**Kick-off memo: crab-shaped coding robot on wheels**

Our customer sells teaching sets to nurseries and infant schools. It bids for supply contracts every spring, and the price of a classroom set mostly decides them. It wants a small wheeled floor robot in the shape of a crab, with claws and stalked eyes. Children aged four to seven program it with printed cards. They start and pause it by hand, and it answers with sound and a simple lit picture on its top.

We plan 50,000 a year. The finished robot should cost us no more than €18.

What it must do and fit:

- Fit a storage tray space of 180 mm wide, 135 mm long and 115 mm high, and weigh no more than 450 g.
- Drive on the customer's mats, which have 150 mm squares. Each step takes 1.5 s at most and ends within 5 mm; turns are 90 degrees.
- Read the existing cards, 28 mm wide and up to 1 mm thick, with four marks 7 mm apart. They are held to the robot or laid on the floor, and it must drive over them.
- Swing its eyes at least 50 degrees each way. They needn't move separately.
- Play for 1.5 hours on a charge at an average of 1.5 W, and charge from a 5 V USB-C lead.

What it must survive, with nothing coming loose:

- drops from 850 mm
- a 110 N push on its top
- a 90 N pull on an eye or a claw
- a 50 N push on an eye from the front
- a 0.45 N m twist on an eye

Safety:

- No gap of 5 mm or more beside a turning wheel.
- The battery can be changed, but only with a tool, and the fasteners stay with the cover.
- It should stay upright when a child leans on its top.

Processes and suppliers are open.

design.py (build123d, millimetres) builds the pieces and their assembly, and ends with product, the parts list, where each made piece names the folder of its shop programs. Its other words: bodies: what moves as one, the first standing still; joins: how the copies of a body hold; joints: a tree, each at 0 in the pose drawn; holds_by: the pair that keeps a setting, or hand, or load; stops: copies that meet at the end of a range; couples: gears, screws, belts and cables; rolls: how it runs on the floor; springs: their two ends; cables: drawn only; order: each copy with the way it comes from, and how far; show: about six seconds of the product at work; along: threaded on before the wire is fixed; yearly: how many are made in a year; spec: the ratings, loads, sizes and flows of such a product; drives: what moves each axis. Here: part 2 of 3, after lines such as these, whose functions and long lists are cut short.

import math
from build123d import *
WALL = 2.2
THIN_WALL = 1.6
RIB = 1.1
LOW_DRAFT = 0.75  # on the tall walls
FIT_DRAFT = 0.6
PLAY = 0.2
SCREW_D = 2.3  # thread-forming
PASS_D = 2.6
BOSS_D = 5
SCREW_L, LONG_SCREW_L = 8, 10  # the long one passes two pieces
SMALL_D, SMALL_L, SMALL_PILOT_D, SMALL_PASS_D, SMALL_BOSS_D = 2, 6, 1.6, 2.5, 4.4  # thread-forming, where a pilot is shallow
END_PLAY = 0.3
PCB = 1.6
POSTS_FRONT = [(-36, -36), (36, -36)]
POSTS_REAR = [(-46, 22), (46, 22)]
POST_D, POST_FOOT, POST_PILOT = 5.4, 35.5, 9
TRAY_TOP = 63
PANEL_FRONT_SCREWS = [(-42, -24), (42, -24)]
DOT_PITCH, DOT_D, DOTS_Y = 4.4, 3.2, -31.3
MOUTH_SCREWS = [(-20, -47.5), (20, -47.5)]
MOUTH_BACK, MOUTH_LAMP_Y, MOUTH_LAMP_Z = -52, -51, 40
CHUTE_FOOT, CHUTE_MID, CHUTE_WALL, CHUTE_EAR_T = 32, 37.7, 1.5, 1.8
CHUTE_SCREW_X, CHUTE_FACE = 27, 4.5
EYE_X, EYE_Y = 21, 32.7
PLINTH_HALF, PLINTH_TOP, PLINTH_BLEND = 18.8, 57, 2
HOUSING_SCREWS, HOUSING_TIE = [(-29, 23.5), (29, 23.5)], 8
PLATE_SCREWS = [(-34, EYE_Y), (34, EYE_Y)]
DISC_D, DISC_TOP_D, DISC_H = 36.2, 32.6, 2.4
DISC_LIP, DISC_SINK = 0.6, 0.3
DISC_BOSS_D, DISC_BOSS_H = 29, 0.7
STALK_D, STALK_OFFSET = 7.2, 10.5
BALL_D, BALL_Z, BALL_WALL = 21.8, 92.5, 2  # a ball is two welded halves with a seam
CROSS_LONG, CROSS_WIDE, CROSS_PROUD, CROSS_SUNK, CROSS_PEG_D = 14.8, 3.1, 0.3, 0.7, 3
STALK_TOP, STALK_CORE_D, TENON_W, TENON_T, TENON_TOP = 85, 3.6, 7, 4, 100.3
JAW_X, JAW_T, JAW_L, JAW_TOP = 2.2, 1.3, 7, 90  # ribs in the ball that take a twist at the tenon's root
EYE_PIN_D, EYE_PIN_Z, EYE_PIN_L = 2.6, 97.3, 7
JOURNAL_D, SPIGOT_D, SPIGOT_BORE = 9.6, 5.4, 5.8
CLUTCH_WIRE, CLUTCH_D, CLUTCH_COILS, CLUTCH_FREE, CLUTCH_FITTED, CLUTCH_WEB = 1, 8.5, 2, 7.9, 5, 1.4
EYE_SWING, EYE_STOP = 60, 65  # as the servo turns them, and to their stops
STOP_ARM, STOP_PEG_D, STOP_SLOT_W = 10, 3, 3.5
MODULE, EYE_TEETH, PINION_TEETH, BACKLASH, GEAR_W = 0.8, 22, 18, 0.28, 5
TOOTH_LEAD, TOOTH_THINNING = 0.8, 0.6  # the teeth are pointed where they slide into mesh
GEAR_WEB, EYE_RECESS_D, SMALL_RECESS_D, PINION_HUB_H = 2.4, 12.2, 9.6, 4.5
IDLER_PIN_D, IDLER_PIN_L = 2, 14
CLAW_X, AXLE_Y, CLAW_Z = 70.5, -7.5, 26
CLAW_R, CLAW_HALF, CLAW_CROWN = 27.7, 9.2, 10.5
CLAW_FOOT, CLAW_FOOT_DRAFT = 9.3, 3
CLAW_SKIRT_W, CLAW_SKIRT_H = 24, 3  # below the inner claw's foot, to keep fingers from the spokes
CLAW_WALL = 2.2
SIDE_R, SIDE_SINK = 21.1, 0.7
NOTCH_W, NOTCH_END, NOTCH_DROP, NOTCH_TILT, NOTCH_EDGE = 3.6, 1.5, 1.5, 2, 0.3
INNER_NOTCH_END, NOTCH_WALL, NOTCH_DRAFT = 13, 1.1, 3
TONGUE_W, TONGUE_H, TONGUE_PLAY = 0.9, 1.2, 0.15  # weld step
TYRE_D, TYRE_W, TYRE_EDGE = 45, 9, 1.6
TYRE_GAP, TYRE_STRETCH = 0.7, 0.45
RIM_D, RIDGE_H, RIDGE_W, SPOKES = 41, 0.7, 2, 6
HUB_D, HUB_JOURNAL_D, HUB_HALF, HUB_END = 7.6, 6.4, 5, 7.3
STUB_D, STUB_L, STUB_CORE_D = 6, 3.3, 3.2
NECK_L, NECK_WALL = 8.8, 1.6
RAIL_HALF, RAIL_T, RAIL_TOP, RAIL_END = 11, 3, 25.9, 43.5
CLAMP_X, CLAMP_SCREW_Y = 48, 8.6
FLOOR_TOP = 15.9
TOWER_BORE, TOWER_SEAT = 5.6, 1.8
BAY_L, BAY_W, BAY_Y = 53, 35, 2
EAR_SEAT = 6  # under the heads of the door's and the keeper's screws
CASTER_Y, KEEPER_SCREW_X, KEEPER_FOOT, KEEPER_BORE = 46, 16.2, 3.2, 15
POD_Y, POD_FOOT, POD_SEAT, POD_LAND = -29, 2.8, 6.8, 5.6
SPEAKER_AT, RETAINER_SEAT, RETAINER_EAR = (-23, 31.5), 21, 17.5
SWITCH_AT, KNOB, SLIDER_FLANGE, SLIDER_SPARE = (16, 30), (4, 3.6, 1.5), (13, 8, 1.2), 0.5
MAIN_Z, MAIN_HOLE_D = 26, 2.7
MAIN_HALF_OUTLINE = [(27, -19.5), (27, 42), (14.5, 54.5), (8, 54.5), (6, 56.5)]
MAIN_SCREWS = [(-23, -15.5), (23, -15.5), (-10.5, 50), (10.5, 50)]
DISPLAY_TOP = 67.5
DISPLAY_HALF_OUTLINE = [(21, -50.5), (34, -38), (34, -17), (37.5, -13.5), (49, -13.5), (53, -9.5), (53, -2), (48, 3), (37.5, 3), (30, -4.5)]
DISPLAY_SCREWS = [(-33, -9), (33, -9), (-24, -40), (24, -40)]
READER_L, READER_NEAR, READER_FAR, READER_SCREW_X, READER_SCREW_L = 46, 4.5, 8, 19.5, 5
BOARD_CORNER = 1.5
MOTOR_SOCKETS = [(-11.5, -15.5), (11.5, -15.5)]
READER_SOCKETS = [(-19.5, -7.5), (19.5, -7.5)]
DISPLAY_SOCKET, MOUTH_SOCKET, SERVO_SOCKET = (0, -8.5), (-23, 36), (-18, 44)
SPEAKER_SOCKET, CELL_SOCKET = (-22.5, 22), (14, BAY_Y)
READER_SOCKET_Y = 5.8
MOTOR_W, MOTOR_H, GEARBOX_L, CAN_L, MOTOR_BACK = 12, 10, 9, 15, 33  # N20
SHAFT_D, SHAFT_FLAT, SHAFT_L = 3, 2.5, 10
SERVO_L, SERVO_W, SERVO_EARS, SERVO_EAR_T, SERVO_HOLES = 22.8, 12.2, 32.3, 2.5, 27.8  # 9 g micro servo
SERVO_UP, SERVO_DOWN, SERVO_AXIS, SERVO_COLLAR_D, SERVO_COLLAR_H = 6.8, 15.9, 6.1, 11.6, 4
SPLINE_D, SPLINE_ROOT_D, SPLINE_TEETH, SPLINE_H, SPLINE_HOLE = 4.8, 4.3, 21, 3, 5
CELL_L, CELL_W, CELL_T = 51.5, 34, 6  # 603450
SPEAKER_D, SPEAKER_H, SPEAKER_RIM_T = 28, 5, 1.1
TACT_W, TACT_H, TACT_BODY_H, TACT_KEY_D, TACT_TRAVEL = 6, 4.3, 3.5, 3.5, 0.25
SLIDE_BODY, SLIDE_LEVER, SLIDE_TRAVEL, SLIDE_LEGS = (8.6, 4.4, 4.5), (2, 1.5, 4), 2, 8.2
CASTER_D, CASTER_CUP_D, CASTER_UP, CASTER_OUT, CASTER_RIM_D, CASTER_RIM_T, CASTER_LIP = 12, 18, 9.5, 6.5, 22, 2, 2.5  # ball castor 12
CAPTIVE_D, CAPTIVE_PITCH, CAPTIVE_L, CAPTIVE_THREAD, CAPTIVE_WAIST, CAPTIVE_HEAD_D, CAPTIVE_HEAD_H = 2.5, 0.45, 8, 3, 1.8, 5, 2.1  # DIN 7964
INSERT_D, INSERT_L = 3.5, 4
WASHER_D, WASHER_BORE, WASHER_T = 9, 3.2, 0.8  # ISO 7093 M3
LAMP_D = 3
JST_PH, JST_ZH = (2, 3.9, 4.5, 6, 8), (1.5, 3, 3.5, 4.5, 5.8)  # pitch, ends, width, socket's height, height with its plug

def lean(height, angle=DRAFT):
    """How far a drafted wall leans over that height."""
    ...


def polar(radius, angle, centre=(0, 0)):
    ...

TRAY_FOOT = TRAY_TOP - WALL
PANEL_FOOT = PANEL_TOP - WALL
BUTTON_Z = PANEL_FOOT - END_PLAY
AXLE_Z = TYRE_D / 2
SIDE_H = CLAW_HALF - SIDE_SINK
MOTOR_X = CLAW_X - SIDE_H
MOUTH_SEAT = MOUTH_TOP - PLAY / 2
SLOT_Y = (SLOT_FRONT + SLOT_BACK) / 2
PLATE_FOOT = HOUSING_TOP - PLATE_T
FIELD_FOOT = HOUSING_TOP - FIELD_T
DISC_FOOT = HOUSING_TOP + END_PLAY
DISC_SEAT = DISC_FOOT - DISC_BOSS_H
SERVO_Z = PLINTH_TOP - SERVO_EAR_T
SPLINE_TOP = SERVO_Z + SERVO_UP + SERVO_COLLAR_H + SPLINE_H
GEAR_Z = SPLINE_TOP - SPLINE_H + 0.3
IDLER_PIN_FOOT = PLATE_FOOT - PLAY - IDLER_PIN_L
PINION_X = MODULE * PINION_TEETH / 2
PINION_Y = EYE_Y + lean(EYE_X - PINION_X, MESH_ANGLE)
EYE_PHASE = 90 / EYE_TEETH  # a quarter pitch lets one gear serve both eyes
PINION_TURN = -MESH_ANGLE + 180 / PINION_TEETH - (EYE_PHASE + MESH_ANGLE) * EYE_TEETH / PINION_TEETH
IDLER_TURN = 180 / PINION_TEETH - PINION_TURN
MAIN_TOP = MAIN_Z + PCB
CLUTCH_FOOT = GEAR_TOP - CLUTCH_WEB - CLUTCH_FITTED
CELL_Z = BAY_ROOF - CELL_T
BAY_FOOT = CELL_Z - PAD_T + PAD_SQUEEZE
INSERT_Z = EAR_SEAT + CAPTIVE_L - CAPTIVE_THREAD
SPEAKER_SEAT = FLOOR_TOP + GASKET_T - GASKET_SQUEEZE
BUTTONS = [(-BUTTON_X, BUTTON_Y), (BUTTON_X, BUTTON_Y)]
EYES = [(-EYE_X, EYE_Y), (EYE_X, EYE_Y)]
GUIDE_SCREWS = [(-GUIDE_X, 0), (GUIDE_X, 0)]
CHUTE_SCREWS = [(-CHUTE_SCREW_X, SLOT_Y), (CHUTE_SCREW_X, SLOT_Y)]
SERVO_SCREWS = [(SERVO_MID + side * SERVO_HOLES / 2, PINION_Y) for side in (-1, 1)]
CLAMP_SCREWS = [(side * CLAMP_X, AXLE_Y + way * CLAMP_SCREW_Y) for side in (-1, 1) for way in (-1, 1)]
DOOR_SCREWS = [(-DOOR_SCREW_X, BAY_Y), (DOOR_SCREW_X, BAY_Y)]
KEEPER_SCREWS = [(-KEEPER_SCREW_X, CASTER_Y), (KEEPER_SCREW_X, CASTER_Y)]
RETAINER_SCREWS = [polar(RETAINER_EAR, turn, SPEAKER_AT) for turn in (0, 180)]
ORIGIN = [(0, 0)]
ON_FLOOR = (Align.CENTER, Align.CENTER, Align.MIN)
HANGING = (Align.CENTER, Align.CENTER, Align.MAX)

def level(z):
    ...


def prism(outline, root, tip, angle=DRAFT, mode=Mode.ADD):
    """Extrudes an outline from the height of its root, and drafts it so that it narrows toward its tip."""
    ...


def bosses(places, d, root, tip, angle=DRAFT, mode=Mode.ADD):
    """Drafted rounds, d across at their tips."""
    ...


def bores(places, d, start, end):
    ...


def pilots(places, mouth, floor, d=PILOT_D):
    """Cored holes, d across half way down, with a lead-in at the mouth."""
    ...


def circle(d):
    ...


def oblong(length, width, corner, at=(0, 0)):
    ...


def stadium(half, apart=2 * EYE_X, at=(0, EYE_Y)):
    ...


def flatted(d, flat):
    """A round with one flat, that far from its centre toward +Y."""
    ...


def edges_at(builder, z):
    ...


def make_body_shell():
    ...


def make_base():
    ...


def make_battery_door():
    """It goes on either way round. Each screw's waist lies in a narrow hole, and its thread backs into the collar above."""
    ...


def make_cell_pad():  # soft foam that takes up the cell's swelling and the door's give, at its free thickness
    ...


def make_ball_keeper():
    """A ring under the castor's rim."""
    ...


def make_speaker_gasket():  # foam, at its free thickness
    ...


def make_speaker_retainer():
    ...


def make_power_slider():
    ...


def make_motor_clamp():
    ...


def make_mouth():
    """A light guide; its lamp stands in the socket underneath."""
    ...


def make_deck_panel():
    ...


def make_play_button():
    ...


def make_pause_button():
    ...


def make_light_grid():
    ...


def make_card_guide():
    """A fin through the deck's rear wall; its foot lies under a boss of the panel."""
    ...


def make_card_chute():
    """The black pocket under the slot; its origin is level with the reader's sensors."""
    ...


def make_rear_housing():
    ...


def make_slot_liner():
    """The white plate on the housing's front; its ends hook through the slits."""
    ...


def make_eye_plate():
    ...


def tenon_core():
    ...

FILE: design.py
def make_eye_disc():
    rim, top, face = DISC_D / 2, DISC_TOP_D / 2, DISC_H - DISC_SINK
    stalk, in_ball = [(STALK_OFFSET, 0)], STALK_TOP - BALL_Z + BALL_D / 2
    with BuildPart() as disc:
        with BuildSketch(Plane.XZ):
            Polygon((0, 0), (rim, 0), (rim - 0.05, 0.5), (top, DISC_H), (top - DISC_LIP, DISC_H), (top - DISC_LIP - DISC_SINK, face), (0, face), align=None)
        revolve(axis=Axis.Z)
        bosses(stalk, STALK_D - 2 * lean(in_ball, FIT_DRAFT), face, STALK_TOP - DISC_FOOT, FIT_DRAFT)
        fillet(edges_at(disc, face).sort_by(SortBy.LENGTH)[0], 0.5)
        # boss in the plate's dish with its stop peg, tenon in the ball and spigot in the gear
        bosses(ORIGIN, DISC_BOSS_D, 0, -DISC_BOSS_H, 10)
        bosses([(-STOP_ARM, 0)], STOP_PEG_D, -DISC_BOSS_H, FIELD_FOOT + END_PLAY - DISC_FOOT)
        bosses(stalk, STALK_CORE_D, -DISC_BOSS_H, STALK_TOP - DISC_FOOT - THIN_WALL, FIT_DRAFT, Mode.SUBTRACT)
        prism(Pos(*stalk[0]) * (circle(TENON_W) & oblong(2 * TENON_W, TENON_T, 0.5)), STALK_TOP - DISC_FOOT, TENON_TOP - DISC_FOOT, FIT_DRAFT)
        add(tenon_core(), mode=Mode.SUBTRACT)
        bosses(ORIGIN, SPIGOT_D, -DISC_BOSS_H, CLUTCH_FOOT - DISC_FOOT, FIT_DRAFT)
        pilots(ORIGIN, CLUTCH_FOOT - DISC_FOOT, face - 1.4)
    return disc.part


def cross_outline(grow=0):
    with BuildSketch() as outline:
        for turn in (0, 90):
            SlotOverall(CROSS_LONG + 2 * grow, CROSS_WIDE + 2 * grow, rotation=turn)
    return outline.sketch


def dome(radius):
    with BuildPart() as half:
        Sphere(radius, arc_size1=0, align=ON_FLOOR)
    return half.part


def stalk_room():
    with BuildPart() as hole:
        with BuildSketch(Plane.XZ.offset(BALL_D / 3)):
            Circle((STALK_D + PLAY) / 2)
        extrude(amount=BALL_D / 2)
    return hole.part


def ball_half(boss_d):
    """Half an eye ball on z = 0, up along +Y, with the stalk's hole, and the jaws and the boss that grip the tenon."""
    inner = BALL_D / 2 - BALL_WALL
    with BuildPart() as half:
        bosses([(0, EYE_PIN_Z - BALL_Z)], boss_d, BALL_D / 2, TENON_T / 2)
        for side in (-1, 1):
            prism(oblong(JAW_T + 0.2, JAW_L, 0.4, (side * JAW_X, JAW_TOP - BALL_Z - JAW_L / 2)), inner + 0.5, TENON_T / 2, LOW_DRAFT)
        add(dome(inner + 0.5), mode=Mode.INTERSECT)
        add(dome(BALL_D / 2) - dome(inner))
        add(stalk_room(), mode=Mode.SUBTRACT)
    return half.part


def weld_step(width):
    """A ring on the inner half of the ball's wall, broken at the stalk."""
    inner = BALL_D / 2 - BALL_WALL
    with BuildSketch() as ring:
        Circle(inner + width)
        Circle(inner - (width - TONGUE_W) * 5, mode=Mode.SUBTRACT)
        Rectangle(STALK_D + 1.4 - (width - TONGUE_W) * 4, BALL_D, align=(Align.CENTER, Align.MAX), mode=Mode.SUBTRACT)
    return ring.sketch


def make_eye_front():
    with BuildPart() as half:
        add(ball_half(EYE_PIN_D + 2.2))
        seat = prism(Rot(0, 0, 45) * cross_outline(0.05), 1, BALL_D, 0, Mode.PRIVATE)
        add(seat - dome(BALL_D / 2 - CROSS_SUNK), mode=Mode.SUBTRACT)
        bores(ORIGIN, CROSS_PEG_D + 0.1, BALL_D / 3, BALL_D)
        pilots([(0, EYE_PIN_Z - BALL_Z)], TENON_T / 2, EYE_PIN_L - TENON_T / 2 + 1, EYE_PIN_D + 0.1)
        prism(weld_step(TONGUE_W + PLAY / 2), 0, TONGUE_H, 0, Mode.SUBTRACT)
    return half.part


def make_eye_back():
    with BuildPart() as half:
        add(ball_half(EYE_PIN_D + 0.9))
        bosses([(0, EYE_PIN_Z - BALL_Z)], EYE_PIN_D - 0.1, TENON_T / 2, TENON_T / 2 - EYE_PIN_L, FIT_DRAFT)
        prism(weld_step(TONGUE_W), 0, -TONGUE_H + 0.2, 0)
    return half.part


def make_eye_cross():
    """Its origin is the ball's centre."""
    seat = BALL_D / 2 - CROSS_SUNK
    with BuildPart() as cross:
        prism(cross_outline(), 1, BALL_D, 0)
        add(dome(BALL_D / 2 + CROSS_PROUD), mode=Mode.INTERSECT)
        add(dome(seat), mode=Mode.SUBTRACT)
        bosses(ORIGIN, CROSS_PEG_D - 0.1, seat + 0.3, seat - 3.4)
    return cross.part


def gear_outline(teeth, phase=0, thinning=0):
    """Involute teeth, 20 degrees, with the first one at the angle of phase; thinning makes them narrower and lower."""
    pitch = MODULE * teeth / 2
    base, root, tip = pitch * math.cos(math.radians(20)), pitch - 1.25 * MODULE, pitch + MODULE - thinning

    def half_angle(radius):
        pressure = math.acos(min(base / radius, 1))
        return math.degrees((math.pi * MODULE - BACKLASH - 2 * thinning) / 4 / pitch + math.tan(math.radians(20)) - math.radians(20) - math.tan(pressure) + pressure)

    with BuildSketch() as outline:
        with BuildLine():
            for k in range(teeth):
                mid = phase + 360 * k / teeth
                rise, fall = ([polar(r, mid + side * half_angle(r)) for r in (root, base, pitch, tip)] for side in (-1, 1))
                for flank in (rise, fall):
                    Line(*flank[:2])
                    ThreePointArc(*flank[1:])
                Line(rise[-1], fall[-1])
                Line(fall[0], polar(root, mid + 360 / teeth - half_angle(root)))
        make_face()
    return outline.sketch


def spline_outline(grow=0):
    with BuildSketch() as outline:
        Polygon(*[polar((SPLINE_ROOT_D if k % 2 else SPLINE_D) / 2 + grow, 180 * k / SPLINE_TEETH) for k in range(2 * SPLINE_TEETH)], align=None)
    return outline.sketch


def toothed_blank(teeth, phase, plain, pointed):
    """Teeth from one height to the other, with a lead-in at the second."""
    shoulder = pointed - math.copysign(TOOTH_LEAD, pointed - plain)
    prism(gear_outline(teeth, phase), plain, shoulder, 0)
    loft([level(shoulder) * gear_outline(teeth, phase), level(pointed) * gear_outline(teeth, phase, TOOTH_THINNING)], ruled=True)


def make_eye_gear():
    """It has no key: the top of its journal is the clutch's face."""
    top = DISC_SEAT - GEAR_Z
    with BuildPart() as gear:
        toothed_blank(EYE_TEETH, EYE_PHASE, GEAR_W, 0)
        bosses(ORIGIN, EYE_RECESS_D, 0, GEAR_W - CLUTCH_WEB, 3, Mode.SUBTRACT)
        bosses(ORIGIN, JOURNAL_D - 2 * lean(top - GEAR_W, FIT_DRAFT), GEAR_W, top, FIT_DRAFT)
        chamfer(edges_at(gear, top), 0.3)
        pilots(ORIGIN, top, GEAR_W - CLUTCH_WEB, SPIGOT_BORE)
    return gear.part


def make_clutch_spring():
    with BuildPart() as spring:
        Cylinder(CLUTCH_D / 2, CLUTCH_FITTED, align=ON_FLOOR)
        bores(ORIGIN, CLUTCH_D - 2 * CLUTCH_WIRE, 0, CLUTCH_FITTED)
    return spring.part


def small_gear(hub_d, hub_h):
    with BuildPart() as gear:
        toothed_blank(PINION_TEETH, 0, 0, GEAR_W)
        bosses(ORIGIN, SMALL_RECESS_D, GEAR_W, GEAR_WEB, 3, Mode.SUBTRACT)
        bosses(ORIGIN, hub_d, GEAR_WEB, hub_h, 3)
    return gear.part


def make_servo_pinion():
    with BuildPart() as pinion:
        add(small_gear(SPLINE_D + 2.2, PINION_HUB_H))
        prism(spline_outline(0.03), 0, SPLINE_TOP - GEAR_Z, 0, Mode.SUBTRACT)  # 21-tooth micro servo spline
        bores(ORIGIN, SMALL_D + 0.3, 0, GEAR_W)
    return pinion.part


def make_idler_gear():
    with BuildPart() as idler:
        add(small_gear(BOSS_D, GEAR_W))
        pilots(ORIGIN, 0, GEAR_W, IDLER_PIN_D + 0.15)
    return idler.part


# Claws and wheels. A claw's half lies on its seam, z = 0, about the claw's centre, with +Y up and its notch toward -X

AXLE_IN_CLAW = (0, AXLE_Z - CLAW_Z)
NOTCH_PLACE = Pos(0, -NOTCH_DROP) * Rot(0, 0, -NOTCH_TILT)


def claw_body(inset):
    """The crowned disc with its sunk side, or with an inset, the room in it."""
    centre, crown = (CLAW_R - CLAW_CROWN, -0.3), CLAW_CROWN - inset
    height = SIDE_H - 0.85 * inset if inset else CLAW_HALF
    start, end = (math.degrees(math.asin((z - centre[1]) / crown)) for z in (0, height))
    arc = [polar(crown, angle, centre) for angle in (start, (start + end) / 2, end)]
    with BuildPart() as body:
        with BuildSketch(Plane.XZ):
            with BuildLine():
                ThreePointArc(*arc)
                side = [(0, height)] if inset else [(SIDE_R + 0.3, CLAW_HALF), (SIDE_R, SIDE_H), (0, SIDE_H)]
                Polyline(arc[-1], *side, (0, 0), arc[0])
            make_face()
        revolve(axis=Axis.Z)
    return body.part


def tyre_room(grow):
    """Round the tyre as it sits, stretched, on its rim."""
    with BuildPart() as well:
        with Locations((*AXLE_IN_CLAW, -1)):
            Cylinder(TYRE_D / 2 + TYRE_STRETCH + grow, TYRE_W / 2 + grow + 1, align=ON_FLOOR)
        fillet(well.edges().sort_by(Axis.Z)[-1], TYRE_EDGE + grow)
    return well.part


def claw_notch(end, inset):
    """The pincer's groove, whose floor clears the tyre; with an inset, the wall round it."""
    top = CLAW_HALF + 1
    half = NOTCH_W / 2 + inset + lean(top / 2, NOTCH_DRAFT)
    with BuildPart() as notch:
        prism(NOTCH_PLACE * stadium(half, CLAW_R, (-end - NOTCH_W / 2 - CLAW_R / 2, 0)), top, 0, NOTCH_DRAFT)
        add(tyre_room(TYRE_GAP + NOTCH_WALL - inset), mode=Mode.SUBTRACT)
    return notch.part


def claw_underside(skirted=False):
    """All that lies below the claw's flat foot, and below the skirt in its middle if it has one."""
    with BuildPart() as below:
        with Locations(Location((0, CLAW_FOOT - CLAW_Z, 0), (-CLAW_FOOT_DRAFT, 0, 0))):
            Box(4 * CLAW_R, CLAW_R, 4 * CLAW_R, align=(Align.CENTER, Align.MAX, Align.CENTER))
            if skirted:
                Box(CLAW_SKIRT_W, 2 * CLAW_SKIRT_H, 5 * CLAW_R, mode=Mode.SUBTRACT)
    return below.part


def claw_step(grow):
    """The weld step's ring, broken at the notch."""
    with BuildSketch() as ring:
        Circle(CLAW_R - CLAW_WALL + TONGUE_W + grow)
        Circle(CLAW_R - CLAW_WALL - 4 * grow, mode=Mode.SUBTRACT)
        with Locations(NOTCH_PLACE):
            Rectangle(2 * CLAW_R, NOTCH_W + 2 * NOTCH_WALL + 1 - 4 * grow, align=(Align.MAX, Align.CENTER), mode=Mode.SUBTRACT)
    return ring.sketch


def claw_half(notch_end):
    with BuildPart() as half:
        add(claw_body(0))
        add(claw_notch(notch_end, 0), mode=Mode.SUBTRACT)
        fillet(half.edges(Select.NEW).filter_by(lambda edge: edge.center().Z > 1), NOTCH_EDGE)
        add(claw_body(CLAW_WALL) - claw_notch(notch_end, NOTCH_WALL), mode=Mode.SUBTRACT)
        add(tyre_room(TYRE_GAP - 0.05), mode=Mode.SUBTRACT)
    return half.part


def make_right_outer_claw():
    with BuildPart() as claw:
        add(claw_half(NOTCH_END))
        # stub axle, its thrust face and the weld step
        bosses([AXLE_IN_CLAW], STUB_D + 1.6, SIDE_H - THIN_WALL - PLAY / 4, HUB_HALF + END_PLAY, 3)
        bosses([AXLE_IN_CLAW], STUB_D - 0.05, HUB_HALF + END_PLAY, HUB_HALF + END_PLAY - STUB_L, FIT_DRAFT)
        bosses([AXLE_IN_CLAW], STUB_CORE_D, HUB_HALF + END_PLAY - STUB_L, HUB_HALF + END_PLAY, mode=Mode.SUBTRACT)
        add(claw_notch(NOTCH_END, 0), mode=Mode.SUBTRACT)
        prism(claw_step(TONGUE_PLAY), 0, TONGUE_H + PLAY, 0, Mode.SUBTRACT)
        add(claw_underside(), mode=Mode.SUBTRACT)
    return claw.part


def rail_cores():
    """The holes for the clamp's screws, across the rails."""
    with BuildPart() as cores:
        with BuildSketch(Plane.XZ.offset(CLAW_Z - RAIL_TOP + RAIL_T + 1)):
            with Locations((-CLAMP_SCREW_Y, CLAW_X - CLAMP_X), (CLAMP_SCREW_Y, CLAW_X - CLAMP_X)):
                Circle(PASS_D / 2 - 0.05)
        extrude(amount=-3 * CLAW_R)
    return cores.part


def make_left_inner_claw():
    end = CLAW_X - RAIL_END
    spread = lean(CLAW_X - CLAMP_X - SIDE_H, FIT_DRAFT)
    with BuildPart() as claw:
        add(claw_half(INNER_NOTCH_END))
        # neck with the gearbox's socket, rails for the clamp, the hub's journal and the weld tongue
        prism(oblong(MOTOR_W + 2 * NECK_WALL, MOTOR_H + 2 * NECK_WALL, 1.5, AXLE_IN_CLAW), SIDE_H, SIDE_H + NECK_L, FIT_DRAFT)
        prism(oblong(2 * RAIL_HALF, RAIL_T + 2 * spread, 0.5, (0, RAIL_TOP - RAIL_T / 2 - CLAW_Z)), SIDE_H, end, FIT_DRAFT)
        with BuildSketch(level(end)):
            with Locations(AXLE_IN_CLAW):
                Rectangle(*[size + 0.15 + 2 * lean(end - SIDE_H, FIT_DRAFT) for size in (MOTOR_W, MOTOR_H)])
        extrude(amount=SIDE_H - end, taper=FIT_DRAFT, mode=Mode.SUBTRACT)
        add(rail_cores(), mode=Mode.SUBTRACT)
        bosses([AXLE_IN_CLAW], HUB_JOURNAL_D + 3.2, SIDE_H - 1, HUB_HALF + END_PLAY, 3)
        pilots([AXLE_IN_CLAW], HUB_HALF + END_PLAY, SIDE_H, HUB_JOURNAL_D + 0.3)
        prism(claw_step(0), 0, -TONGUE_H, 0)
        add(claw_underside(skirted=True), mode=Mode.SUBTRACT)
    return claw.part


def make_left_outer_claw():
    with BuildPart() as claw:
        add(mirror(make_right_outer_claw(), Plane.YZ, mode=Mode.PRIVATE))
    return claw.part


def make_right_inner_claw():
    with BuildPart() as claw:
        add(mirror(make_left_inner_claw(), Plane.YZ, mode=Mode.PRIVATE))
    return claw.part


def rim_line(grow):
    """The wheel's rim in section, from its inner edge to its outer, with the ridge that holds the tyre."""
    rim, half = RIM_D / 2 + grow, TYRE_W / 2
    side = [(rim - lean(half - RIDGE_W / 2), half), (rim, RIDGE_W / 2 + 0.3), (rim + RIDGE_H, RIDGE_W / 2 - 0.3)]
    return [(r, -z) for r, z in side] + side[::-1]


def make_wheel():
    inner, half = RIM_D / 2 - THIN_WALL, TYRE_W / 2
    web, shaft_end = half - THIN_WALL, SHAFT_L - SIDE_H + PLAY
    with BuildPart() as wheel:
        with BuildSketch(Plane.XZ):
            Polygon((0, web), (inner - lean(TYRE_W), web), (inner, -half), *rim_line(0), (0, half), align=None)
        revolve(axis=Axis.Z)
        # hub and spokes
        for k in range(SPOKES // 2):
            prism(Rot(0, 0, 360 * k / SPOKES) * oblong(2 * inner + 1, RIB + 0.1, 0.3), web, 1 - half, LOW_DRAFT)
        bosses(ORIGIN, HUB_D, web, -HUB_HALF)
        bosses(ORIGIN, STUB_D + 2 * THIN_WALL + END_PLAY, web, 0)
        bosses(ORIGIN, STUB_D + 2 * THIN_WALL, half, HUB_HALF, 10)
        bosses(ORIGIN, HUB_JOURNAL_D - 0.05, -HUB_HALF, -HUB_END, FIT_DRAFT)
        prism(flatted(SHAFT_D - 0.03, SHAFT_FLAT - SHAFT_D / 2), -HUB_END, shaft_end, 0, Mode.SUBTRACT)  # N20 shaft, 3 with a flat
        bosses(ORIGIN, SHAFT_D - 1, -HUB_END, 0.9 - HUB_END, 45, Mode.SUBTRACT)
        pilots(ORIGIN, HUB_HALF, shaft_end, STUB_D + 0.3)
    return wheel.part


def make_tyre():  # at its moulded size; on the rim it stands 0.4 higher all round
    with BuildPart() as tyre:
        with BuildSketch(Plane.XZ) as section:
            Polygon(*rim_line(-TYRE_STRETCH)[::-1], (TYRE_D / 2, -TYRE_W / 2), (TYRE_D / 2, TYRE_W / 2), align=None)
            fillet(section.vertices().group_by(Axis.X)[-1], TYRE_EDGE)
        revolve(axis=Axis.Z)
    return tyre.part


# Bare boards


def board(half_outline, holes, hole_d=SMALL_PASS_D):
    with BuildPart() as laminate:
        with BuildSketch() as outline:
            Polygon(*half_outline, *[(-x, y) for x, y in reversed(half_outline)], align=None)
            fillet(outline.vertices(), BOARD_CORNER)
        extrude(amount=PCB)
        bores(holes, hole_d, 0, PCB)
    return laminate.part


def make_main_board():
    with BuildPart() as main:
        add(board(MAIN_HALF_OUTLINE, MAIN_SCREWS, MAIN_HOLE_D))
        bores([(SWITCH_AT[0] + side * SLIDE_LEGS / 2, SWITCH_AT[1]) for side in (-1, 1)], 1.5, 0, PCB)
    return main.part


def make_display_board():
    return board(DISPLAY_HALF_OUTLINE, DISPLAY_SCREWS)


def make_reader_board():
    return board([(READER_L / 2, -READER_NEAR), (READER_L / 2, READER_FAR)], [(-READER_SCREW_X, 0), (READER_SCREW_X, 0)])


# Bought parts


def make_gear_motor():
    end = -GEARBOX_L - CAN_L
    with BuildPart() as motor:
        Box(MOTOR_W, MOTOR_H, 1.5, align=HANGING)  # the gearbox's plates
        with Locations((0, 0, 1 - GEARBOX_L)):
            Box(MOTOR_W, MOTOR_H, 1, align=HANGING)
        with Locations(*[(side * (MOTOR_W / 2 - 1.1), side * (1.1 - MOTOR_H / 2), -0.5) for side in (-1, 1)]):
            Cylinder(1, GEARBOX_L - 1, align=HANGING)  # posts
        with Locations((-1.8, -1.8, 0.8 - GEARBOX_L)):
            Cylinder(2.9, 3.2, align=ON_FLOOR)  # a middle gear
        Cylinder(2, 0.8, align=ON_FLOOR)  # the shaft's bush
        bores(ORIGIN, SHAFT_D + 0.06, -2, 2)
        with BuildSketch(level(-GEARBOX_L)):
            Circle(MOTOR_W / 2)
            Rectangle(MOTOR_W + 1, MOTOR_H, mode=Mode.INTERSECT)
        extrude(amount=-CAN_L)
        with Locations((0, 0, end)):
            Cylinder(2.5, 1, align=HANGING)  # rear bearing
        with Locations((-4, 0, end), (4, 0, end)):
            Box(0.4, 1.8, 3, align=HANGING)  # terminals
        with Locations((0, 0, end - 2)):
            Box(MOTOR_W, MOTOR_H, 1, align=HANGING)  # the encoder's board
        with Locations((0, 0, -MOTOR_BACK)):
            Cylinder(MOTOR_H / 2 - PLAY, MOTOR_BACK + end - 3, align=ON_FLOOR)  # the cap over the encoder's magnet
    return motor.part


def make_motor_shaft():
    with BuildPart() as shaft:
        with Locations((0, 0, -4.5)):
            Cylinder(3.5, 2.8, align=ON_FLOOR)  # the last gear
            Cylinder(SHAFT_D / 2, SHAFT_L + 4.5, align=ON_FLOOR)
        with Locations((0, SHAFT_FLAT - SHAFT_D / 2, 1)):
            Box(SHAFT_D, SHAFT_D, SHAFT_L, align=(Align.CENTER, Align.MIN, Align.MIN), mode=Mode.SUBTRACT)
    return shaft.part


def make_servo_case():
    mid = SERVO_AXIS - SERVO_L / 2
    with BuildPart() as case:
        prism(oblong(SERVO_L, SERVO_W, 0.6, (mid, 0)), -SERVO_DOWN, SERVO_UP, 0)
        prism(oblong(SERVO_EARS, SERVO_W, 1, (mid, 0)), 0, SERVO_EAR_T, 0)
        bores([(mid - SERVO_HOLES / 2, 0), (mid + SERVO_HOLES / 2, 0)], 2.2, 0, SERVO_EAR_T)
        with BuildSketch(level(SERVO_UP)):
            Circle(SERVO_COLLAR_D / 2)
            with Locations((-6.6, 0)):
                Circle(2.8)
        extrude(amount=SERVO_COLLAR_H)
        bores(ORIGIN, SPLINE_D + 0.1, SERVO_UP + 1, SERVO_UP + SERVO_COLLAR_H)
    return case.part


def make_servo_output():
    collar = SERVO_UP + SERVO_COLLAR_H
    with BuildPart() as output:
        with Locations((0, 0, collar)):
            Cylinder(SPLINE_D / 2, SERVO_COLLAR_H - 1, align=HANGING)
        prism(spline_outline(), collar, collar + SPLINE_H, 0)
        bores(ORIGIN, SMALL_PILOT_D, collar + SPLINE_H - SPLINE_HOLE, collar + SPLINE_H)
    return output.part


def make_cell():
    with BuildPart() as cell:
        with Locations((-2.25, 0, 0)):
            Box(CELL_L - 4.5, CELL_W, CELL_T, align=ON_FLOOR)
        fillet(cell.edges().filter_by(Axis.X), 1.8)
        with Locations((CELL_L / 2 - 2.25, 0, CELL_T / 2)):
            Box(4.5, CELL_W - 1.5, 3.6)  # protection board under tape
    return cell.part


def make_speaker():
    with BuildPart() as speaker:
        with BuildSketch(Plane.XZ):  # dome, cone, gasket, basket and magnet
            Polygon((0, -0.8), (4.8, -1.8), (9.5, -0.4), (12, -0.4), (12, 0), (SPEAKER_D / 2, 0), (SPEAKER_D / 2, -SPEAKER_RIM_T), (11.7, -SPEAKER_RIM_T),
                    (11.4, -3.1), (6.75, -3.1), (6.75, -SPEAKER_H), (0, -SPEAKER_H), align=None)
        revolve(axis=Axis.Z)
        with Locations((-9, 0, -3.1)):
            Box(3.6, 5, 0.7, align=HANGING)  # solder pads
    return speaker.part


def make_tactile_switch():
    with BuildPart() as body:
        Box(TACT_W, TACT_W, TACT_BODY_H, align=ON_FLOOR)
        with GridLocations(7.4, 4.5, 2, 2):
            Box(1.6, 0.7, 0.3, align=ON_FLOOR)  # terminals
        bores(ORIGIN, TACT_KEY_D + PLAY, TACT_BODY_H - 0.8 - TACT_TRAVEL, TACT_BODY_H)
    return body.part


def make_tactile_key():
    with BuildPart() as key:
        with Locations((0, 0, TACT_H)):
            Cylinder(TACT_KEY_D / 2, TACT_H - TACT_BODY_H + 0.8, align=HANGING)
        chamfer(edges_at(key, TACT_H), 0.15)
    return key.part


def make_slide_switch():  # without its pins and legs
    with BuildPart() as body:
        Box(*SLIDE_BODY, align=ON_FLOOR)
        with Locations((0, 0, SLIDE_BODY[2])):
            Box(SLIDE_LEVER[0] + SLIDE_TRAVEL, SLIDE_LEVER[1] + 0.1, 2, mode=Mode.SUBTRACT)
    return body.part


def make_switch_lever():
    with BuildPart() as lever:
        with Locations((0, 0, SLIDE_BODY[2] - 1)):
            Box(*SLIDE_LEVER[:2], SLIDE_LEVER[2] + 1, align=ON_FLOOR)
    return lever.part


def socket(series, ways):
    # A JST header and the keyed plug of its lead as one piece, without the pins through the board
    pitch, ends, width, height, plugged = series
    length = (ways - 1) * pitch + ends
    with BuildPart() as header:
        Box(length, width, height, align=ON_FLOOR)
        Box(length - 1, width - 1, plugged, align=ON_FLOOR)
        with Locations((0, width / 2, height)):
            Box(length - ends + 0.6, 1, height, mode=Mode.SUBTRACT)  # the key
    return header.part


def make_motor_socket():
    return socket(JST_PH, 6)


def make_cell_socket():
    return socket(JST_PH, 3)


def make_speaker_socket():
    return socket(JST_PH, 2)


def make_display_socket():
    return socket(JST_ZH, 8)


def make_reader_socket():
    return socket(JST_ZH, 6)


def make_servo_socket():
    return socket(JST_ZH, 3)


def make_mouth_socket():
    return socket(JST_ZH, 2)


def make_mouth_lamp():
    with BuildPart() as lamp:
        Cylinder(1.9, 1, align=ON_FLOOR)
        Cylinder(LAMP_D / 2, 3.7, align=ON_FLOOR)
        with Locations((0, 0, 3.7)):
            Sphere(LAMP_D / 2, arc_size1=0, align=ON_FLOOR)
        with GridLocations(2.54, 0, 2, 1):
            Box(0.5, 0.5, 4, align=HANGING)  # leads
    return lamp.part


def make_caster_cup():  # without its bed of small balls
    middle = CASTER_D / 2 - CASTER_OUT
    mouth = math.sqrt(CASTER_D ** 2 / 4 - (middle + CASTER_LIP) ** 2)
    with BuildPart() as cup:
        Cylinder(CASTER_CUP_D / 2, CASTER_UP, align=ON_FLOOR)
        fillet(edges_at(cup, CASTER_UP), 2.2)
        Cylinder(CASTER_RIM_D / 2, CASTER_RIM_T, align=HANGING)
        Cone(mouth + 0.9, CASTER_CUP_D / 2 + 0.5, CASTER_LIP, align=HANGING)  # the cover that keeps the ball in
        with Locations((0, 0, middle)):
            Sphere(CASTER_D / 2 + 0.1, mode=Mode.SUBTRACT)
    return cup.part


def make_caster_ball():
    with BuildPart() as ball:
        Sphere(CASTER_D / 2)
    return ball.part


def make_idler_pin():
    with BuildPart() as pin:
        Cylinder(IDLER_PIN_D / 2, IDLER_PIN_L, align=ON_FLOOR)
        chamfer(pin.edges().filter_by(GeomType.CIRCLE), 0.2)
    return pin.part


def make_clutch_washer():
    with BuildPart() as washer:
        Cylinder(WASHER_D / 2, WASHER_T, align=ON_FLOOR)
        bores(ORIGIN, WASHER_BORE, 0, WASHER_T)
    return washer.part


def make_door_insert():
    with BuildPart() as insert:
        Cylinder(INSERT_D / 2, INSERT_L, align=HANGING)
        bores(ORIGIN, CAPTIVE_D, -INSERT_L, 0)
    return insert.part


def cross_recess(d, head_h):
    with BuildSketch(level(head_h)) as recess:
        Rectangle(d, 0.22 * d)
        Rectangle(0.22 * d, d)
    extrude(recess.sketch, amount=-0.6 * head_h, mode=Mode.SUBTRACT)


def make_door_screw():
    head, waist, thread, shoulder = CAPTIVE_HEAD_D / 2, CAPTIVE_WAIST / 2, CAPTIVE_D / 2, CAPTIVE_THREAD - CAPTIVE_L
    with BuildPart() as screw:
        with BuildSketch(Plane.XZ):
            Polygon((0, -CAPTIVE_L), (thread - 0.3, -CAPTIVE_L), (thread, 0.3 - CAPTIVE_L), (thread, shoulder), (waist, shoulder), (waist, 0), (head, 0),
                    (head, 0.45 * CAPTIVE_HEAD_H), (0.6 * head, CAPTIVE_HEAD_H), (0, CAPTIVE_HEAD_H), align=None)
        revolve(axis=Axis.Z)
        cross_recess(CAPTIVE_D, CAPTIVE_HEAD_H)
    return screw.part


def tapping_screw(d, length):
    head_r, head_h = 0.95 * d, 0.83 * d
    with BuildPart() as screw:
        with BuildSketch(Plane.XZ):
            Polygon((0, -length), (0.1 * d, -length), (d / 2, 0.8 * d - length), (d / 2, 0), (head_r, 0), (head_r, 0.55 * head_h), (head_r * 2 / 3, head_h), (0, head_h), align=None)
        revolve(axis=Axis.Z)
        cross_recess(d, head_h)
    return screw.part


# Places

FLIP = Rot(0, 180, 0)


def facing(side, x, z):
    """On the claws' line with +Z toward that side and +Y up."""
    return Plane((x, AXLE_Y, z), x_dir=(0, side, 0), z_dir=(side, 0, 0)).location


def eye_place(side, way):
    """At the centre of that side's ball with +Z toward the front (-1) or the back (1) and +Y up."""
    return Plane((side * (EYE_X + STALK_OFFSET), EYE_Y, BALL_Z), x_dir=(-way, 0, 0), z_dir=(0, way, 0)).location


def from_above(places, z):
    return [Pos(x, y, z) for x, y in places]


def from_below(places, z):
    return [Pos(x, y, z) * FLIP for x, y in places]


FLOOR_READER = Pos(0, POD_Y, POD_SEAT + PCB) * FLIP
SLOT_READER = Plane((0, CHUTE_FACE - PCB, CHUTE_MID), x_dir=(-1, 0, 0), z_dir=(0, 1, 0)).location
ON_READER = Pos(0, READER_SOCKET_Y, 0) * FLIP
SLIDER_AT = (SWITCH_AT[0] + SLIDE_TRAVEL / 2, SWITCH_AT[1])  # switched on

if __name__ == "__main__":
    screw, long_screw = tapping_screw(SCREW_D, SCREW_L), tapping_screw(SCREW_D, LONG_SCREW_L)
    small_screw, servo_screw, reader_screw = tapping_screw(SMALL_D, SMALL_L), tapping_screw(SMALL_D, SCREW_L), tapping_screw(SMALL_D, READER_SCREW_L)
    door_screw, insert, spring, washer = make_door_screw(), make_door_insert(), make_clutch_spring(), make_clutch_washer()
    wheel, tyre, motor, shaft, clamp = make_wheel(), make_tyre(), make_gear_motor(), make_motor_shaft(), make_motor_clamp()
    disc, gear, front, back, cross = make_eye_disc(), make_eye_gear(), make_eye_front(), make_eye_back(), make_eye_cross()
    guide, reader, tactile, key = make_card_guide(), make_reader_board(), make_tactile_switch(), make_tactile_key()
    motor_socket, reader_socket, display_socket = make_motor_socket(), make_reader_socket(), make_display_socket()
    sides = (-1, 1)
    outward = [Pos(side * EYE_X, EYE_Y, 0) * Rot(0, 0, 90 - 90 * side) for side in sides]
    assembly = Compound(children=[
        Pos(0, 0, 0) * make_body_shell(),  # Body shell-1
        Pos(0, 0, 0) * make_base(),  # Base-1
        Pos(0, 0, 0) * make_mouth(),  # Mouth-1
        Pos(0, MOUTH_LAMP_Y, MOUTH_LAMP_Z - 1) * make_mouth_lamp(),  # Mouth lamp-1
        Pos(0, 0, 0) * make_deck_panel(),  # Deck panel-1
        Pos(*BUTTONS[0], BUTTON_Z) * make_play_button(),  # Play button-1

        Pos(*BUTTONS[1], BUTTON_Z) * make_pause_button(),  # Pause button-1
        Pos(0, DOTS_Y, DISPLAY_TOP) * make_light_grid(),  # Light grid-1
        Pos(0, 0, DISPLAY_TOP - PCB) * make_display_board(),  # Display board-1
        *[place * tactile for place in from_above(BUTTONS, DISPLAY_TOP)],  # Tactile switch
        *[place * key for place in from_above(BUTTONS, DISPLAY_TOP)],  # Tactile key
        *[place * guide for place in from_above(GUIDE_SCREWS, TRAY_TOP)],  # Card guide
        Pos(0, SLOT_Y, CHUTE_MID) * make_card_chute(),  # Card chute-1
        *[place * reader for place in (FLOOR_READER, SLOT_READER)],  # Reader board
        Pos(0, 0, 0) * make_rear_housing(),  # Rear housing-1
        Pos(0, 0, 0) * make_slot_liner(),  # Slot liner-1
        Pos(0, 0, 0) * make_eye_plate(),  # Eye plate-1
        *[place * Pos(0, 0, DISC_FOOT) * disc for place in outward],  # Eye disc
        *[place * Pos(0, 0, GEAR_Z) * gear for place in outward],  # Eye gear
        *[place * spring for place in from_above(EYES, CLUTCH_FOOT)],  # Clutch spring
        *[place * washer for place in from_below(EYES, CLUTCH_FOOT)],  # Clutch washer
        *[eye_place(side, -1) * front for side in sides],  # Eye front
        *[eye_place(side, 1) * back for side in sides],  # Eye back
        *[eye_place(side, -1) * Rot(0, 0, 45) * cross for side in sides],  # Eye cross
        Pos(PINION_X, PINION_Y, SERVO_Z) * Rot(0, 0, 180) * make_servo_case(),  # Servo case-1
        Pos(PINION_X, PINION_Y, SERVO_Z) * Rot(0, 0, PINION_TURN) * make_servo_output(),  # Servo output-1
        Pos(PINION_X, PINION_Y, GEAR_Z) * Rot(0, 0, PINION_TURN) * make_servo_pinion(),  # Servo pinion-1
        Pos(-PINION_X, PINION_Y, GEAR_Z) * Rot(0, 0, IDLER_TURN) * make_idler_gear(),  # Idler gear-1
        Pos(-PINION_X, PINION_Y, IDLER_PIN_FOOT) * make_idler_pin(),  # Idler pin-1
        facing(-1, -CLAW_X, CLAW_Z) * make_left_outer_claw(),  # Left outer claw-1
        facing(1, -CLAW_X, CLAW_Z) * make_left_inner_claw(),  # Left inner claw-1
        facing(1, CLAW_X, CLAW_Z) * make_right_outer_claw(),  # Right outer claw-1
        facing(-1, CLAW_X, CLAW_Z) * make_right_inner_claw(),  # Right inner claw-1
        *[facing(side, side * CLAW_X, AXLE_Z) * wheel for side in sides],  # Wheel
        *[facing(side, side * CLAW_X, AXLE_Z) * tyre for side in sides],  # Tyre
        *[facing(side, side * MOTOR_X, AXLE_Z) * motor for side in sides],  # Gear motor
        *[facing(side, side * MOTOR_X, AXLE_Z) * shaft for side in sides],  # Motor shaft
        *[Pos(side * CLAMP_X, AXLE_Y, RAIL_TOP) * clamp for side in sides],  # Motor clamp
        Pos(0, CASTER_Y, CASTER_OUT) * make_caster_cup(),  # Caster cup-1
        Pos(0, CASTER_Y, CASTER_D / 2) * make_caster_ball(),  # Caster ball-1
        Pos(0, CASTER_Y, 0) * make_ball_keeper(),  # Ball keeper-1
        Pos(*SPEAKER_AT, FLOOR_TOP) * make_speaker_gasket(),  # Speaker gasket-1
        Pos(*SPEAKER_AT, SPEAKER_SEAT) * Rot(180, 0, 0) * make_speaker(),  # Speaker-1
        Pos(*SPEAKER_AT, RETAINER_SEAT) * make_speaker_retainer(),  # Speaker retainer-1
        Pos(0, 0, MAIN_Z) * make_main_board(),  # Main board-1
        Pos(*SWITCH_AT, MAIN_Z) * FLIP * make_slide_switch(),  # Slide switch-1
        Pos(*SLIDER_AT, MAIN_Z) * FLIP * make_switch_lever(),  # Switch lever-1
        Pos(*SLIDER_AT, FLOOR_TOP) * make_power_slider(),  # Power slider-1
        *[place * motor_socket for place in from_above(MOTOR_SOCKETS, MAIN_TOP)],  # Motor socket
        *[place * reader_socket for place in (*from_above(READER_SOCKETS, MAIN_TOP), FLOOR_READER * ON_READER, SLOT_READER * ON_READER)],  # Reader socket
        *[place * display_socket for place in (*from_above([DISPLAY_SOCKET], MAIN_TOP), Pos(*DISPLAY_SOCKET, DISPLAY_TOP - PCB) * Rot(180, 0, 0))],  # Display socket
        Pos(*MOUTH_SOCKET, MAIN_TOP) * make_mouth_socket(),  # Mouth socket-1
        Pos(*SERVO_SOCKET, MAIN_TOP) * make_servo_socket(),  # Servo socket-1
        Pos(*SPEAKER_SOCKET, MAIN_TOP) * make_speaker_socket(),  # Speaker socket-1
        Pos(*CELL_SOCKET, MAIN_Z) * FLIP * make_cell_socket(),  # Cell socket-1
        Pos(0, BAY_Y, CELL_Z) * make_cell(),  # Cell-1
        Pos(0, BAY_Y, BAY_FOOT) * make_cell_pad(),  # Cell pad-1
        Pos(0, BAY_Y, BAY_FOOT) * make_battery_door(),  # Battery door-1
        *[place * screw for place in from_below(POSTS_FRONT + POSTS_REAR, POST_FOOT - TOWER_SEAT)],  # Base screw
        *[place * long_screw for place in from_above(CLAMP_SCREWS, RAIL_TOP + THIN_WALL)],  # Clamp screw
        *[place * insert for place in from_below(DOOR_SCREWS, INSERT_Z)],  # Door insert
        *[place * door_screw for place in from_below(DOOR_SCREWS, EAR_SEAT)],  # Door screw
        *[place * screw for place in from_below(KEEPER_SCREWS, EAR_SEAT)],  # Keeper screw
        *[place * screw for place in from_below(MOUTH_SCREWS, MOUTH_SEAT - WALL)],  # Mouth screw
        *[place * screw for place in from_below(CHUTE_SCREWS, CHUTE_MID - CHUTE_EAR_T / 2)],  # Chute screw
        *[place * long_screw for place in from_below(PANEL_FRONT_SCREWS + GUIDE_SCREWS, TRAY_FOOT)],  # Panel screw
        *[place * screw for place in from_below(HOUSING_SCREWS, PLINTH_TOP - WALL)],  # Housing screw
        *[place * long_screw for place in from_below(PLATE_SCREWS, PLINTH_TOP - WALL)],  # Plate screw
        *[place * screw for place in from_below(EYES, CLUTCH_FOOT - WASHER_T)],  # Gear screw
        *[place * screw for place in from_above(MAIN_SCREWS, MAIN_TOP)],  # Main board screw
        *[place * small_screw for place in from_below(DISPLAY_SCREWS, DISPLAY_TOP - PCB)],  # Display screw
        *[place * small_screw for place in from_above(RETAINER_SCREWS, RETAINER_SEAT + THIN_WALL)],  # Retainer screw
        *[place * Pos(side * READER_SCREW_X, 0, 0) * FLIP * reader_screw for place in (FLOOR_READER, SLOT_READER) for side in sides],  # Reader screw
        *[place * servo_screw for place in from_below(SERVO_SCREWS, SERVO_Z)],  # Servo screw
        Pos(PINION_X, PINION_Y, GEAR_Z + PINION_HUB_H) * small_screw,  # Pinion screw-1
    ])


def copies(name, *numbers):
    return [f"{name}-{number}" for number in numbers]


def made(name, material, finish):
    return {name: {"folder": name.lower().replace(" ", "_"), "material": material, "finish": finish}}


def jst(series, ways):
    return {"bought": f"JST {series} connector, {ways} ways, header with its plug", "material": "PA6 with tinned brass pins", "finish": "white plastic", "grams": round(0.1 + 0.08 * ways, 1)}


def put(names, way, travel):
    return {"put": [names] if isinstance(names, str) else names, "from": way, "travel": travel}


def loom(d, colours, *points):
    """A core of each colour, side by side; a point is a place, a way and the step from core to core."""
    offsets = [k - (len(colours) - 1) / 2 for k in range(len(colours))]
    return [{"d": d, "finish": f"{colour} pvc", "through": [["frame", [p + offset * s for p, s in zip(at, step)], list(way)] for at, way, step in points]}
            for offset, colour in zip(offsets, colours)]


ORANGE, BLUE, WHITE, BLACK, POM = "#d9803a plastic", "#4462b0 plastic", "#f0f0f0 plastic", "#141414 plastic", "acetal (POM)"
UP, DOWN, LEFT, RIGHT, FRONT, REAR = [0, 0, 1], [0, 0, -1], [-1, 0, 0], [1, 0, 0], [0, -1, 0], [0, 1, 0]
MOTOR = "micro metal gear motor N20, 3 V, 60 rpm, encoder under a cap"
CASTOR = "ball castor 12, press-in 18, steel ball, 8 kg"
SERVO = "hobby servo micro 9 g with potentiometer, plastic gears, 0.15 N m"
TACTILE = "tactile switch 6 x 6 x 4.3, surface mount, 1.6 N"
SLIDE = "slide switch SS12D07, SPDT, 2 mm travel, 4 mm lever"
HANDS = (("left", 1, -1), ("right", 2, 1))
PH_TOP, ZH_TOP = MAIN_TOP + JST_PH[-1], MAIN_TOP + JST_ZH[-1]
ENCODER_X = MOTOR_X - GEARBOX_L - CAN_L - 2.5
CORE_D, CORES = 0.9, ("red", "black", "yellow", "green", "blue", "white", "grey", "orange")  # 28 AWG
CELL_CORE_D = 1.1  # 26 AWG
ROW, STACK, CELL_ROW, CELL_STACK = (CORE_D, 0, 0), (0, 0, CORE_D), (0, CELL_CORE_D, 0), (0, 0, -CELL_CORE_D)
PH_ROW, ZH_ROW = (JST_PH[0], 0, 0), (JST_ZH[0], 0, 0)
DISPLAY_FOLDS = [(-14, 38, FRONT), (-37, 38, FRONT), (-40, 41, UP), (-37, 44, REAR), (-19, 44, REAR), (-16, 47, UP), (-19, 50, FRONT), (-47, 50, FRONT), (-50, 53, UP), (-47, 56, REAR), (-13, 56, REAR)]


def claw_steps(hand, n, side):
    """The wheel is shut in between the claw's halves; the motor plugs into it from the neck."""
    out, inward = [side, 0, 0], [-side, 0, 0]
    return [
        {"group": f"{hand} wheel", "steps": [{"put": [f"Wheel-{n}"]}, put(f"Tyre-{n}", out, 15)]},
        {"group": f"{hand} drive", "steps": [
            {"put": [f"{hand.title()} inner claw-1"]},
            put(f"@{hand} wheel", out, 25),
            put(f"{hand.title()} outer claw-1", out, 20),
            put([f"Gear motor-{n}", f"Motor shaft-{n}"], inward, 40)]}]


def eye_steps(hand, n):
    return [
        {"group": f"{hand} face", "steps": [{"put": [f"Eye front-{n}"]}, put(f"Eye cross-{n}", FRONT, 10)]},
        {"group": f"{hand} eye", "steps": [{"put": [f"Eye disc-{n}"]}, put(f"Eye back-{n}", REAR, 20), put(f"@{hand} face", FRONT, 20)]}]


product = {
    "name": "Wheeled coding robot, a children's toy",
    "yearly": 50000,
    "pieces": {
        **made("Body shell", "ABS", ORANGE),
        **made("Base", "ABS", ORANGE),
        **made("Battery door", "ABS", ORANGE),
        **made("Rear housing", "ABS", ORANGE),
        **made("Deck panel", "PC", ORANGE),  # translucent: the dots shine through it
        **made("Mouth", "PC", WHITE),  # diffusing
        **made("Play button", "ABS", BLUE),
        **made("Pause button", "ABS", BLUE),
        **made("Power slider", "ABS", BLUE),
        **made("Left outer claw", "ABS", BLUE),
        **made("Left inner claw", "ABS", BLUE),
        **made("Right outer claw", "ABS", BLUE),
        **made("Right inner claw", "ABS", BLUE),
        **made("Eye plate", "ABS", "#939396 plastic"),
        **made("Eye disc", "PC-ABS", "#bdbcc0 plastic"),
        **made("Eye front", "ABS", WHITE),
        **made("Eye back", "ABS", WHITE),
        **made("Eye cross", "ABS", BLACK),
        **made("Slot liner", "ABS", WHITE),
        **made("Light grid", "ABS", WHITE),  # opaque white: each cell reflects its diode's light up to the panel
        **made("Card chute", "ABS", BLACK),
        **made("Motor clamp", "ABS", BLACK),
        **made("Speaker retainer", "ABS", BLACK),
        **made("Card guide", POM, WHITE),
        **made("Eye gear", POM, WHITE),
        **made("Servo pinion", "PA6", WHITE),
        **made("Idler gear", POM, WHITE),
        **made("Wheel", POM, WHITE),
        **made("Ball keeper", POM, WHITE),
        **made("Tyre", "TPE", "black rubber"),
        **made("Clutch spring", "spring steel", "steel"),
        **made("Cell pad", "foam", "black foam"),
        **made("Speaker gasket", "foam", "black foam"),
        **made("Main board", "FR4", "green"),
        **made("Display board", "FR4", "green"),
        **made("Reader board", "FR4", "green"),
        "Gear motor": {"bought": MOTOR, "material": "steel", "finish": "zinc steel", "grams": 10.5},
        "Motor shaft": {"bought": MOTOR, "material": "steel", "finish": "steel", "grams": 1.5},
        "Servo case": {"bought": SERVO, "material": "pa6, glass-filled", "finish": "black plastic", "grams": 8.8},
        "Servo output": {"bought": SERVO, "material": "pom", "finish": "white plastic", "grams": 0.15},
        "Cell": {"bought": "lithium polymer pouch cell 603450, 3.7 V, 1.2 Ah, with protection board, thermistor and leads", "material": "foil pouch, lithium polymer", "finish": "silver foil", "grams": 21.7},
        "Speaker": {"bought": "speaker, round, 28 mm, 5 deep, 8 ohm, 0.5 W", "material": "zinc steel", "finish": "zinc steel", "grams": 5.5},
        "Tactile switch": {"bought": TACTILE, "material": "pa6", "finish": "black plastic", "grams": 0.25},
        "Tactile key": {"bought": TACTILE, "material": "pom", "finish": "grey plastic", "grams": 0.03},
        "Slide switch": {"bought": SLIDE, "material": "zinc steel", "finish": "zinc steel", "grams": 0.37},
        "Switch lever": {"bought": SLIDE, "material": "pom", "finish": "black plastic", "grams": 0.04},
        "Motor socket": jst("PH", 6),
        "Cell socket": jst("PH", 3),
        "Speaker socket": jst("PH", 2),
        "Display socket": jst("ZH", 8),
        "Reader socket": jst("ZH", 6),
        "Servo socket": jst("ZH", 3),
        "Mouth socket": jst("ZH", 2),
        "Mouth lamp": {"bought": "LED 3", "finish": "clear"},
        "Caster cup": {"bought": CASTOR, "material": "zinc steel", "finish": "zinc steel", "grams": 15.8},
        "Caster ball": {"bought": CASTOR, "material": "bearing steel", "finish": "chrome", "grams": 7.1},
        "Clutch washer": {"bought": "large or penny washer ISO7093 M3, 9 x 0.8, zinc steel", "material": "zinc steel", "finish": "zinc steel", "grams": 0.35},
        "Door insert": {"bought": f"INSERT M{CAPTIVE_D}x{INSERT_L}"},
        "Door screw": {"bought": f"captive pan head screw M{CAPTIVE_D} x {CAPTIVE_L}, cross recess, waisted shank", "material": "zinc steel", "finish": "zinc steel", "grams": 0.45,
                       "threads": [{"male": True, "d": CAPTIVE_D, "pitch": CAPTIVE_PITCH, "from": [0, 0, CAPTIVE_THREAD - CAPTIVE_L], "to": [0, 0, -CAPTIVE_L]}]},
        "Idler pin": {"bought": f"ISO2338 {IDLER_PIN_D}x{IDLER_PIN_L}"},
        **{f"{use} screw": {"bought": f"TAPPING {SCREW_D}x{SCREW_L}"} for use in ("Base", "Keeper", "Mouth", "Chute", "Housing", "Gear", "Main board")},
        **{f"{use} screw": {"bought": f"TAPPING {SCREW_D}x{LONG_SCREW_L}"} for use in ("Clamp", "Panel", "Plate")},
        **{f"{use} screw": {"bought": f"TAPPING {SMALL_D}x{SMALL_L}"} for use in ("Display", "Retainer", "Pinion")},
        "Reader screw": {"bought": f"TAPPING {SMALL_D}x{READER_SCREW_L}"},
        "Servo screw": {"bought": f"TAPPING {SMALL_D}x{SCREW_L}"},
    },
    "bodies": {
        "frame": ["Body shell-1", "Base-1"],
        **{f"{hand} wheel": [f"{name}-{n}" for name in ("Wheel", "Tyre", "Motor shaft")] for hand, n, _ in HANDS},
        **{f"{hand} eye gear": [f"Eye gear-{n}"] for hand, n, _ in HANDS},
        **{f"{hand} eye": [f"{name}-{n}" for name in ("Eye disc", "Clutch spring", "Clutch washer", "Gear screw", "Eye front", "Eye back", "Eye cross")] for hand, n, _ in HANDS},
        "pinion": ["Servo output-1", "Servo pinion-1", "Pinion screw-1"],
        "idler": ["Idler gear-1"],
        "caster": ["Caster ball-1"],
        # A cap only rests on its switch's key, and the slider takes its lever with play; each pair is one body here
        "play button": ["Play button-1", "Tactile key-1"],
        "pause button": ["Pause button-1", "Tactile key-2"],
        "power switch": ["Power slider-1", "Switch lever-1"],
    },
    "joins": [
        # The welds are solvent welds, ABS to ABS, with no heat
        *[[f"{hand.title()} outer claw-1", f"{hand.title()} inner claw-1", "weld"] for hand, _, _ in HANDS],
        *[[f"Eye front-{n}", f"Eye back-{n}", "weld"] for n in (1, 2)],
        *[[f"Eye cross-{n}", f"Eye front-{n}", "weld"] for n in (1, 2)],
        *[[f"Tyre-{n}", f"Wheel-{n}", "press"] for n in (1, 2)],  # stretched over the rim's ridge
        *[[f"Wheel-{n}", f"Motor shaft-{n}", "press"] for n in (1, 2)],  # a push fit: the flat drives the wheel and the claw traps it
        ["Mouth lamp-1", "Mouth-1", "glue"],
        ["Cell pad-1", "Battery door-1", "glue"],  # the pad is sticky on this face only; it presses the cell to the bay's roof
        *[[f"Door insert-{n}", "Base-1", "press"] for n in (1, 2)],  # pressed in hot
        *[[part, "Main board-1", "solder"] for part in ("Slide switch-1", "Motor socket-1", "Motor socket-2", "Reader socket-1", "Reader socket-2", "Display socket-1",
                                                        "Mouth socket-1", "Servo socket-1", "Speaker socket-1", "Cell socket-1")],
        *[[part, "Display board-1", "solder"] for part in ("Tactile switch-1", "Tactile switch-2", "Display socket-2")],
        *[[f"Reader socket-{n + 2}", f"Reader board-{n}", "solder"] for n in (1, 2)],
    ],
    "joints": [
        *[{"name": f"{hand} wheel", "type": "hinge", "on": "frame", "moves": f"{hand} wheel", "at": [side * CLAW_X, AXLE_Y, AXLE_Z], "axis": RIGHT} for hand, _, side in HANDS],
        *[{"name": f"{hand} eye", "type": "hinge", "on": "frame", "moves": f"{hand} eye gear", "at": [side * EYE_X, EYE_Y, PLATE_FOOT], "axis": UP, "range": [-EYE_STOP, EYE_STOP]} for hand, _, side in HANDS],
        # An eye that is held or twisted slips on its gear. At each start the servo sweeps both eyes against their stops, which times them, however the teeth went into mesh
        *[{"name": f"{hand} clutch", "type": "hinge", "on": f"{hand} eye gear", "moves": f"{hand} eye", "at": [side * EYE_X, EYE_Y, PLATE_FOOT], "axis": UP, "range": [-EYE_STOP, EYE_STOP],
           "holds_by": [f"Eye disc-{n}", f"Eye gear-{n}"]} for hand, n, side in HANDS],
        {"name": "pinion", "type": "hinge", "on": "frame", "moves": "pinion", "at": [PINION_X, PINION_Y, GEAR_Z], "axis": UP},
        {"name": "idler", "type": "hinge", "on": "frame", "moves": "idler", "at": [-PINION_X, PINION_Y, GEAR_Z + GEAR_W / 2], "axis": UP},
        # The ball rolls every way on small balls in its cup; the hinge is its roll in a straight run
        {"name": "caster", "type": "hinge", "on": "frame", "moves": "caster", "at": [0, CASTER_Y, CASTER_D / 2], "axis": RIGHT},
        # Only the cap lifts into the play under the panel; the key stays at the top of its own travel
        *[{"name": name, "type": "slide", "on": "frame", "moves": name, "at": [*at, PANEL_FOOT], "axis": DOWN, "range": [-END_PLAY, TACT_TRAVEL], "holds_by": [f"Tactile switch-{n}", f"Tactile key-{n}"]}
          for name, at, n in zip(("play button", "pause button"), BUTTONS, (1, 2))],
        {"name": "power switch", "type": "slide", "on": "frame", "moves": "power switch", "at": [*SLIDER_AT, FLOOR_TOP], "axis": LEFT, "range": [0, SLIDE_TRAVEL], "holds_by": ["Slide switch-1", "Switch lever-1"]},
    ],
    "stops": [
        *[{"joint": f"{hand} {joint}", "at": end, "between": [f"Eye disc-{n}", "Eye plate-1"]} for hand, n, _ in HANDS for joint in ("eye", "clutch") for end in (-EYE_STOP, EYE_STOP)],
        *[{"joint": name, "at": -END_PLAY, "between": [f"{name.capitalize()}-1", "Deck panel-1"]} for name in ("play button", "pause button")],
        *[{"joint": name, "at": TACT_TRAVEL, "between": [f"Tactile key-{n}", f"Tactile switch-{n}"]} for name, n in (("play button", 1), ("pause button", 2))],
        *[{"joint": "power switch", "at": end, "between": ["Switch lever-1", "Slide switch-1"]} for end in (0, SLIDE_TRAVEL)],
    ],
    "couples": [
        {"follows": "pinion", "drive": "right eye", "ratio": -EYE_TEETH / PINION_TEETH, "between": ["Servo pinion-1", "Eye gear-2"]},
        {"follows": "idler", "drive": "pinion", "ratio": -1, "between": ["Idler gear-1", "Servo pinion-1"]},
        {"follows": "left eye", "drive": "idler", "ratio": -PINION_TEETH / EYE_TEETH, "between": ["Eye gear-1", "Idler gear-1"]},
    ],
    "springs": [{"copy": f"Clutch spring-{n}", "from": [f"{hand} eye", [side * EYE_X, EYE_Y, CLUTCH_FOOT]], "to": [f"{hand} eye gear", [side * EYE_X, EYE_Y, CLUTCH_FOOT + CLUTCH_FITTED]]}
                for hand, n, side in HANDS],
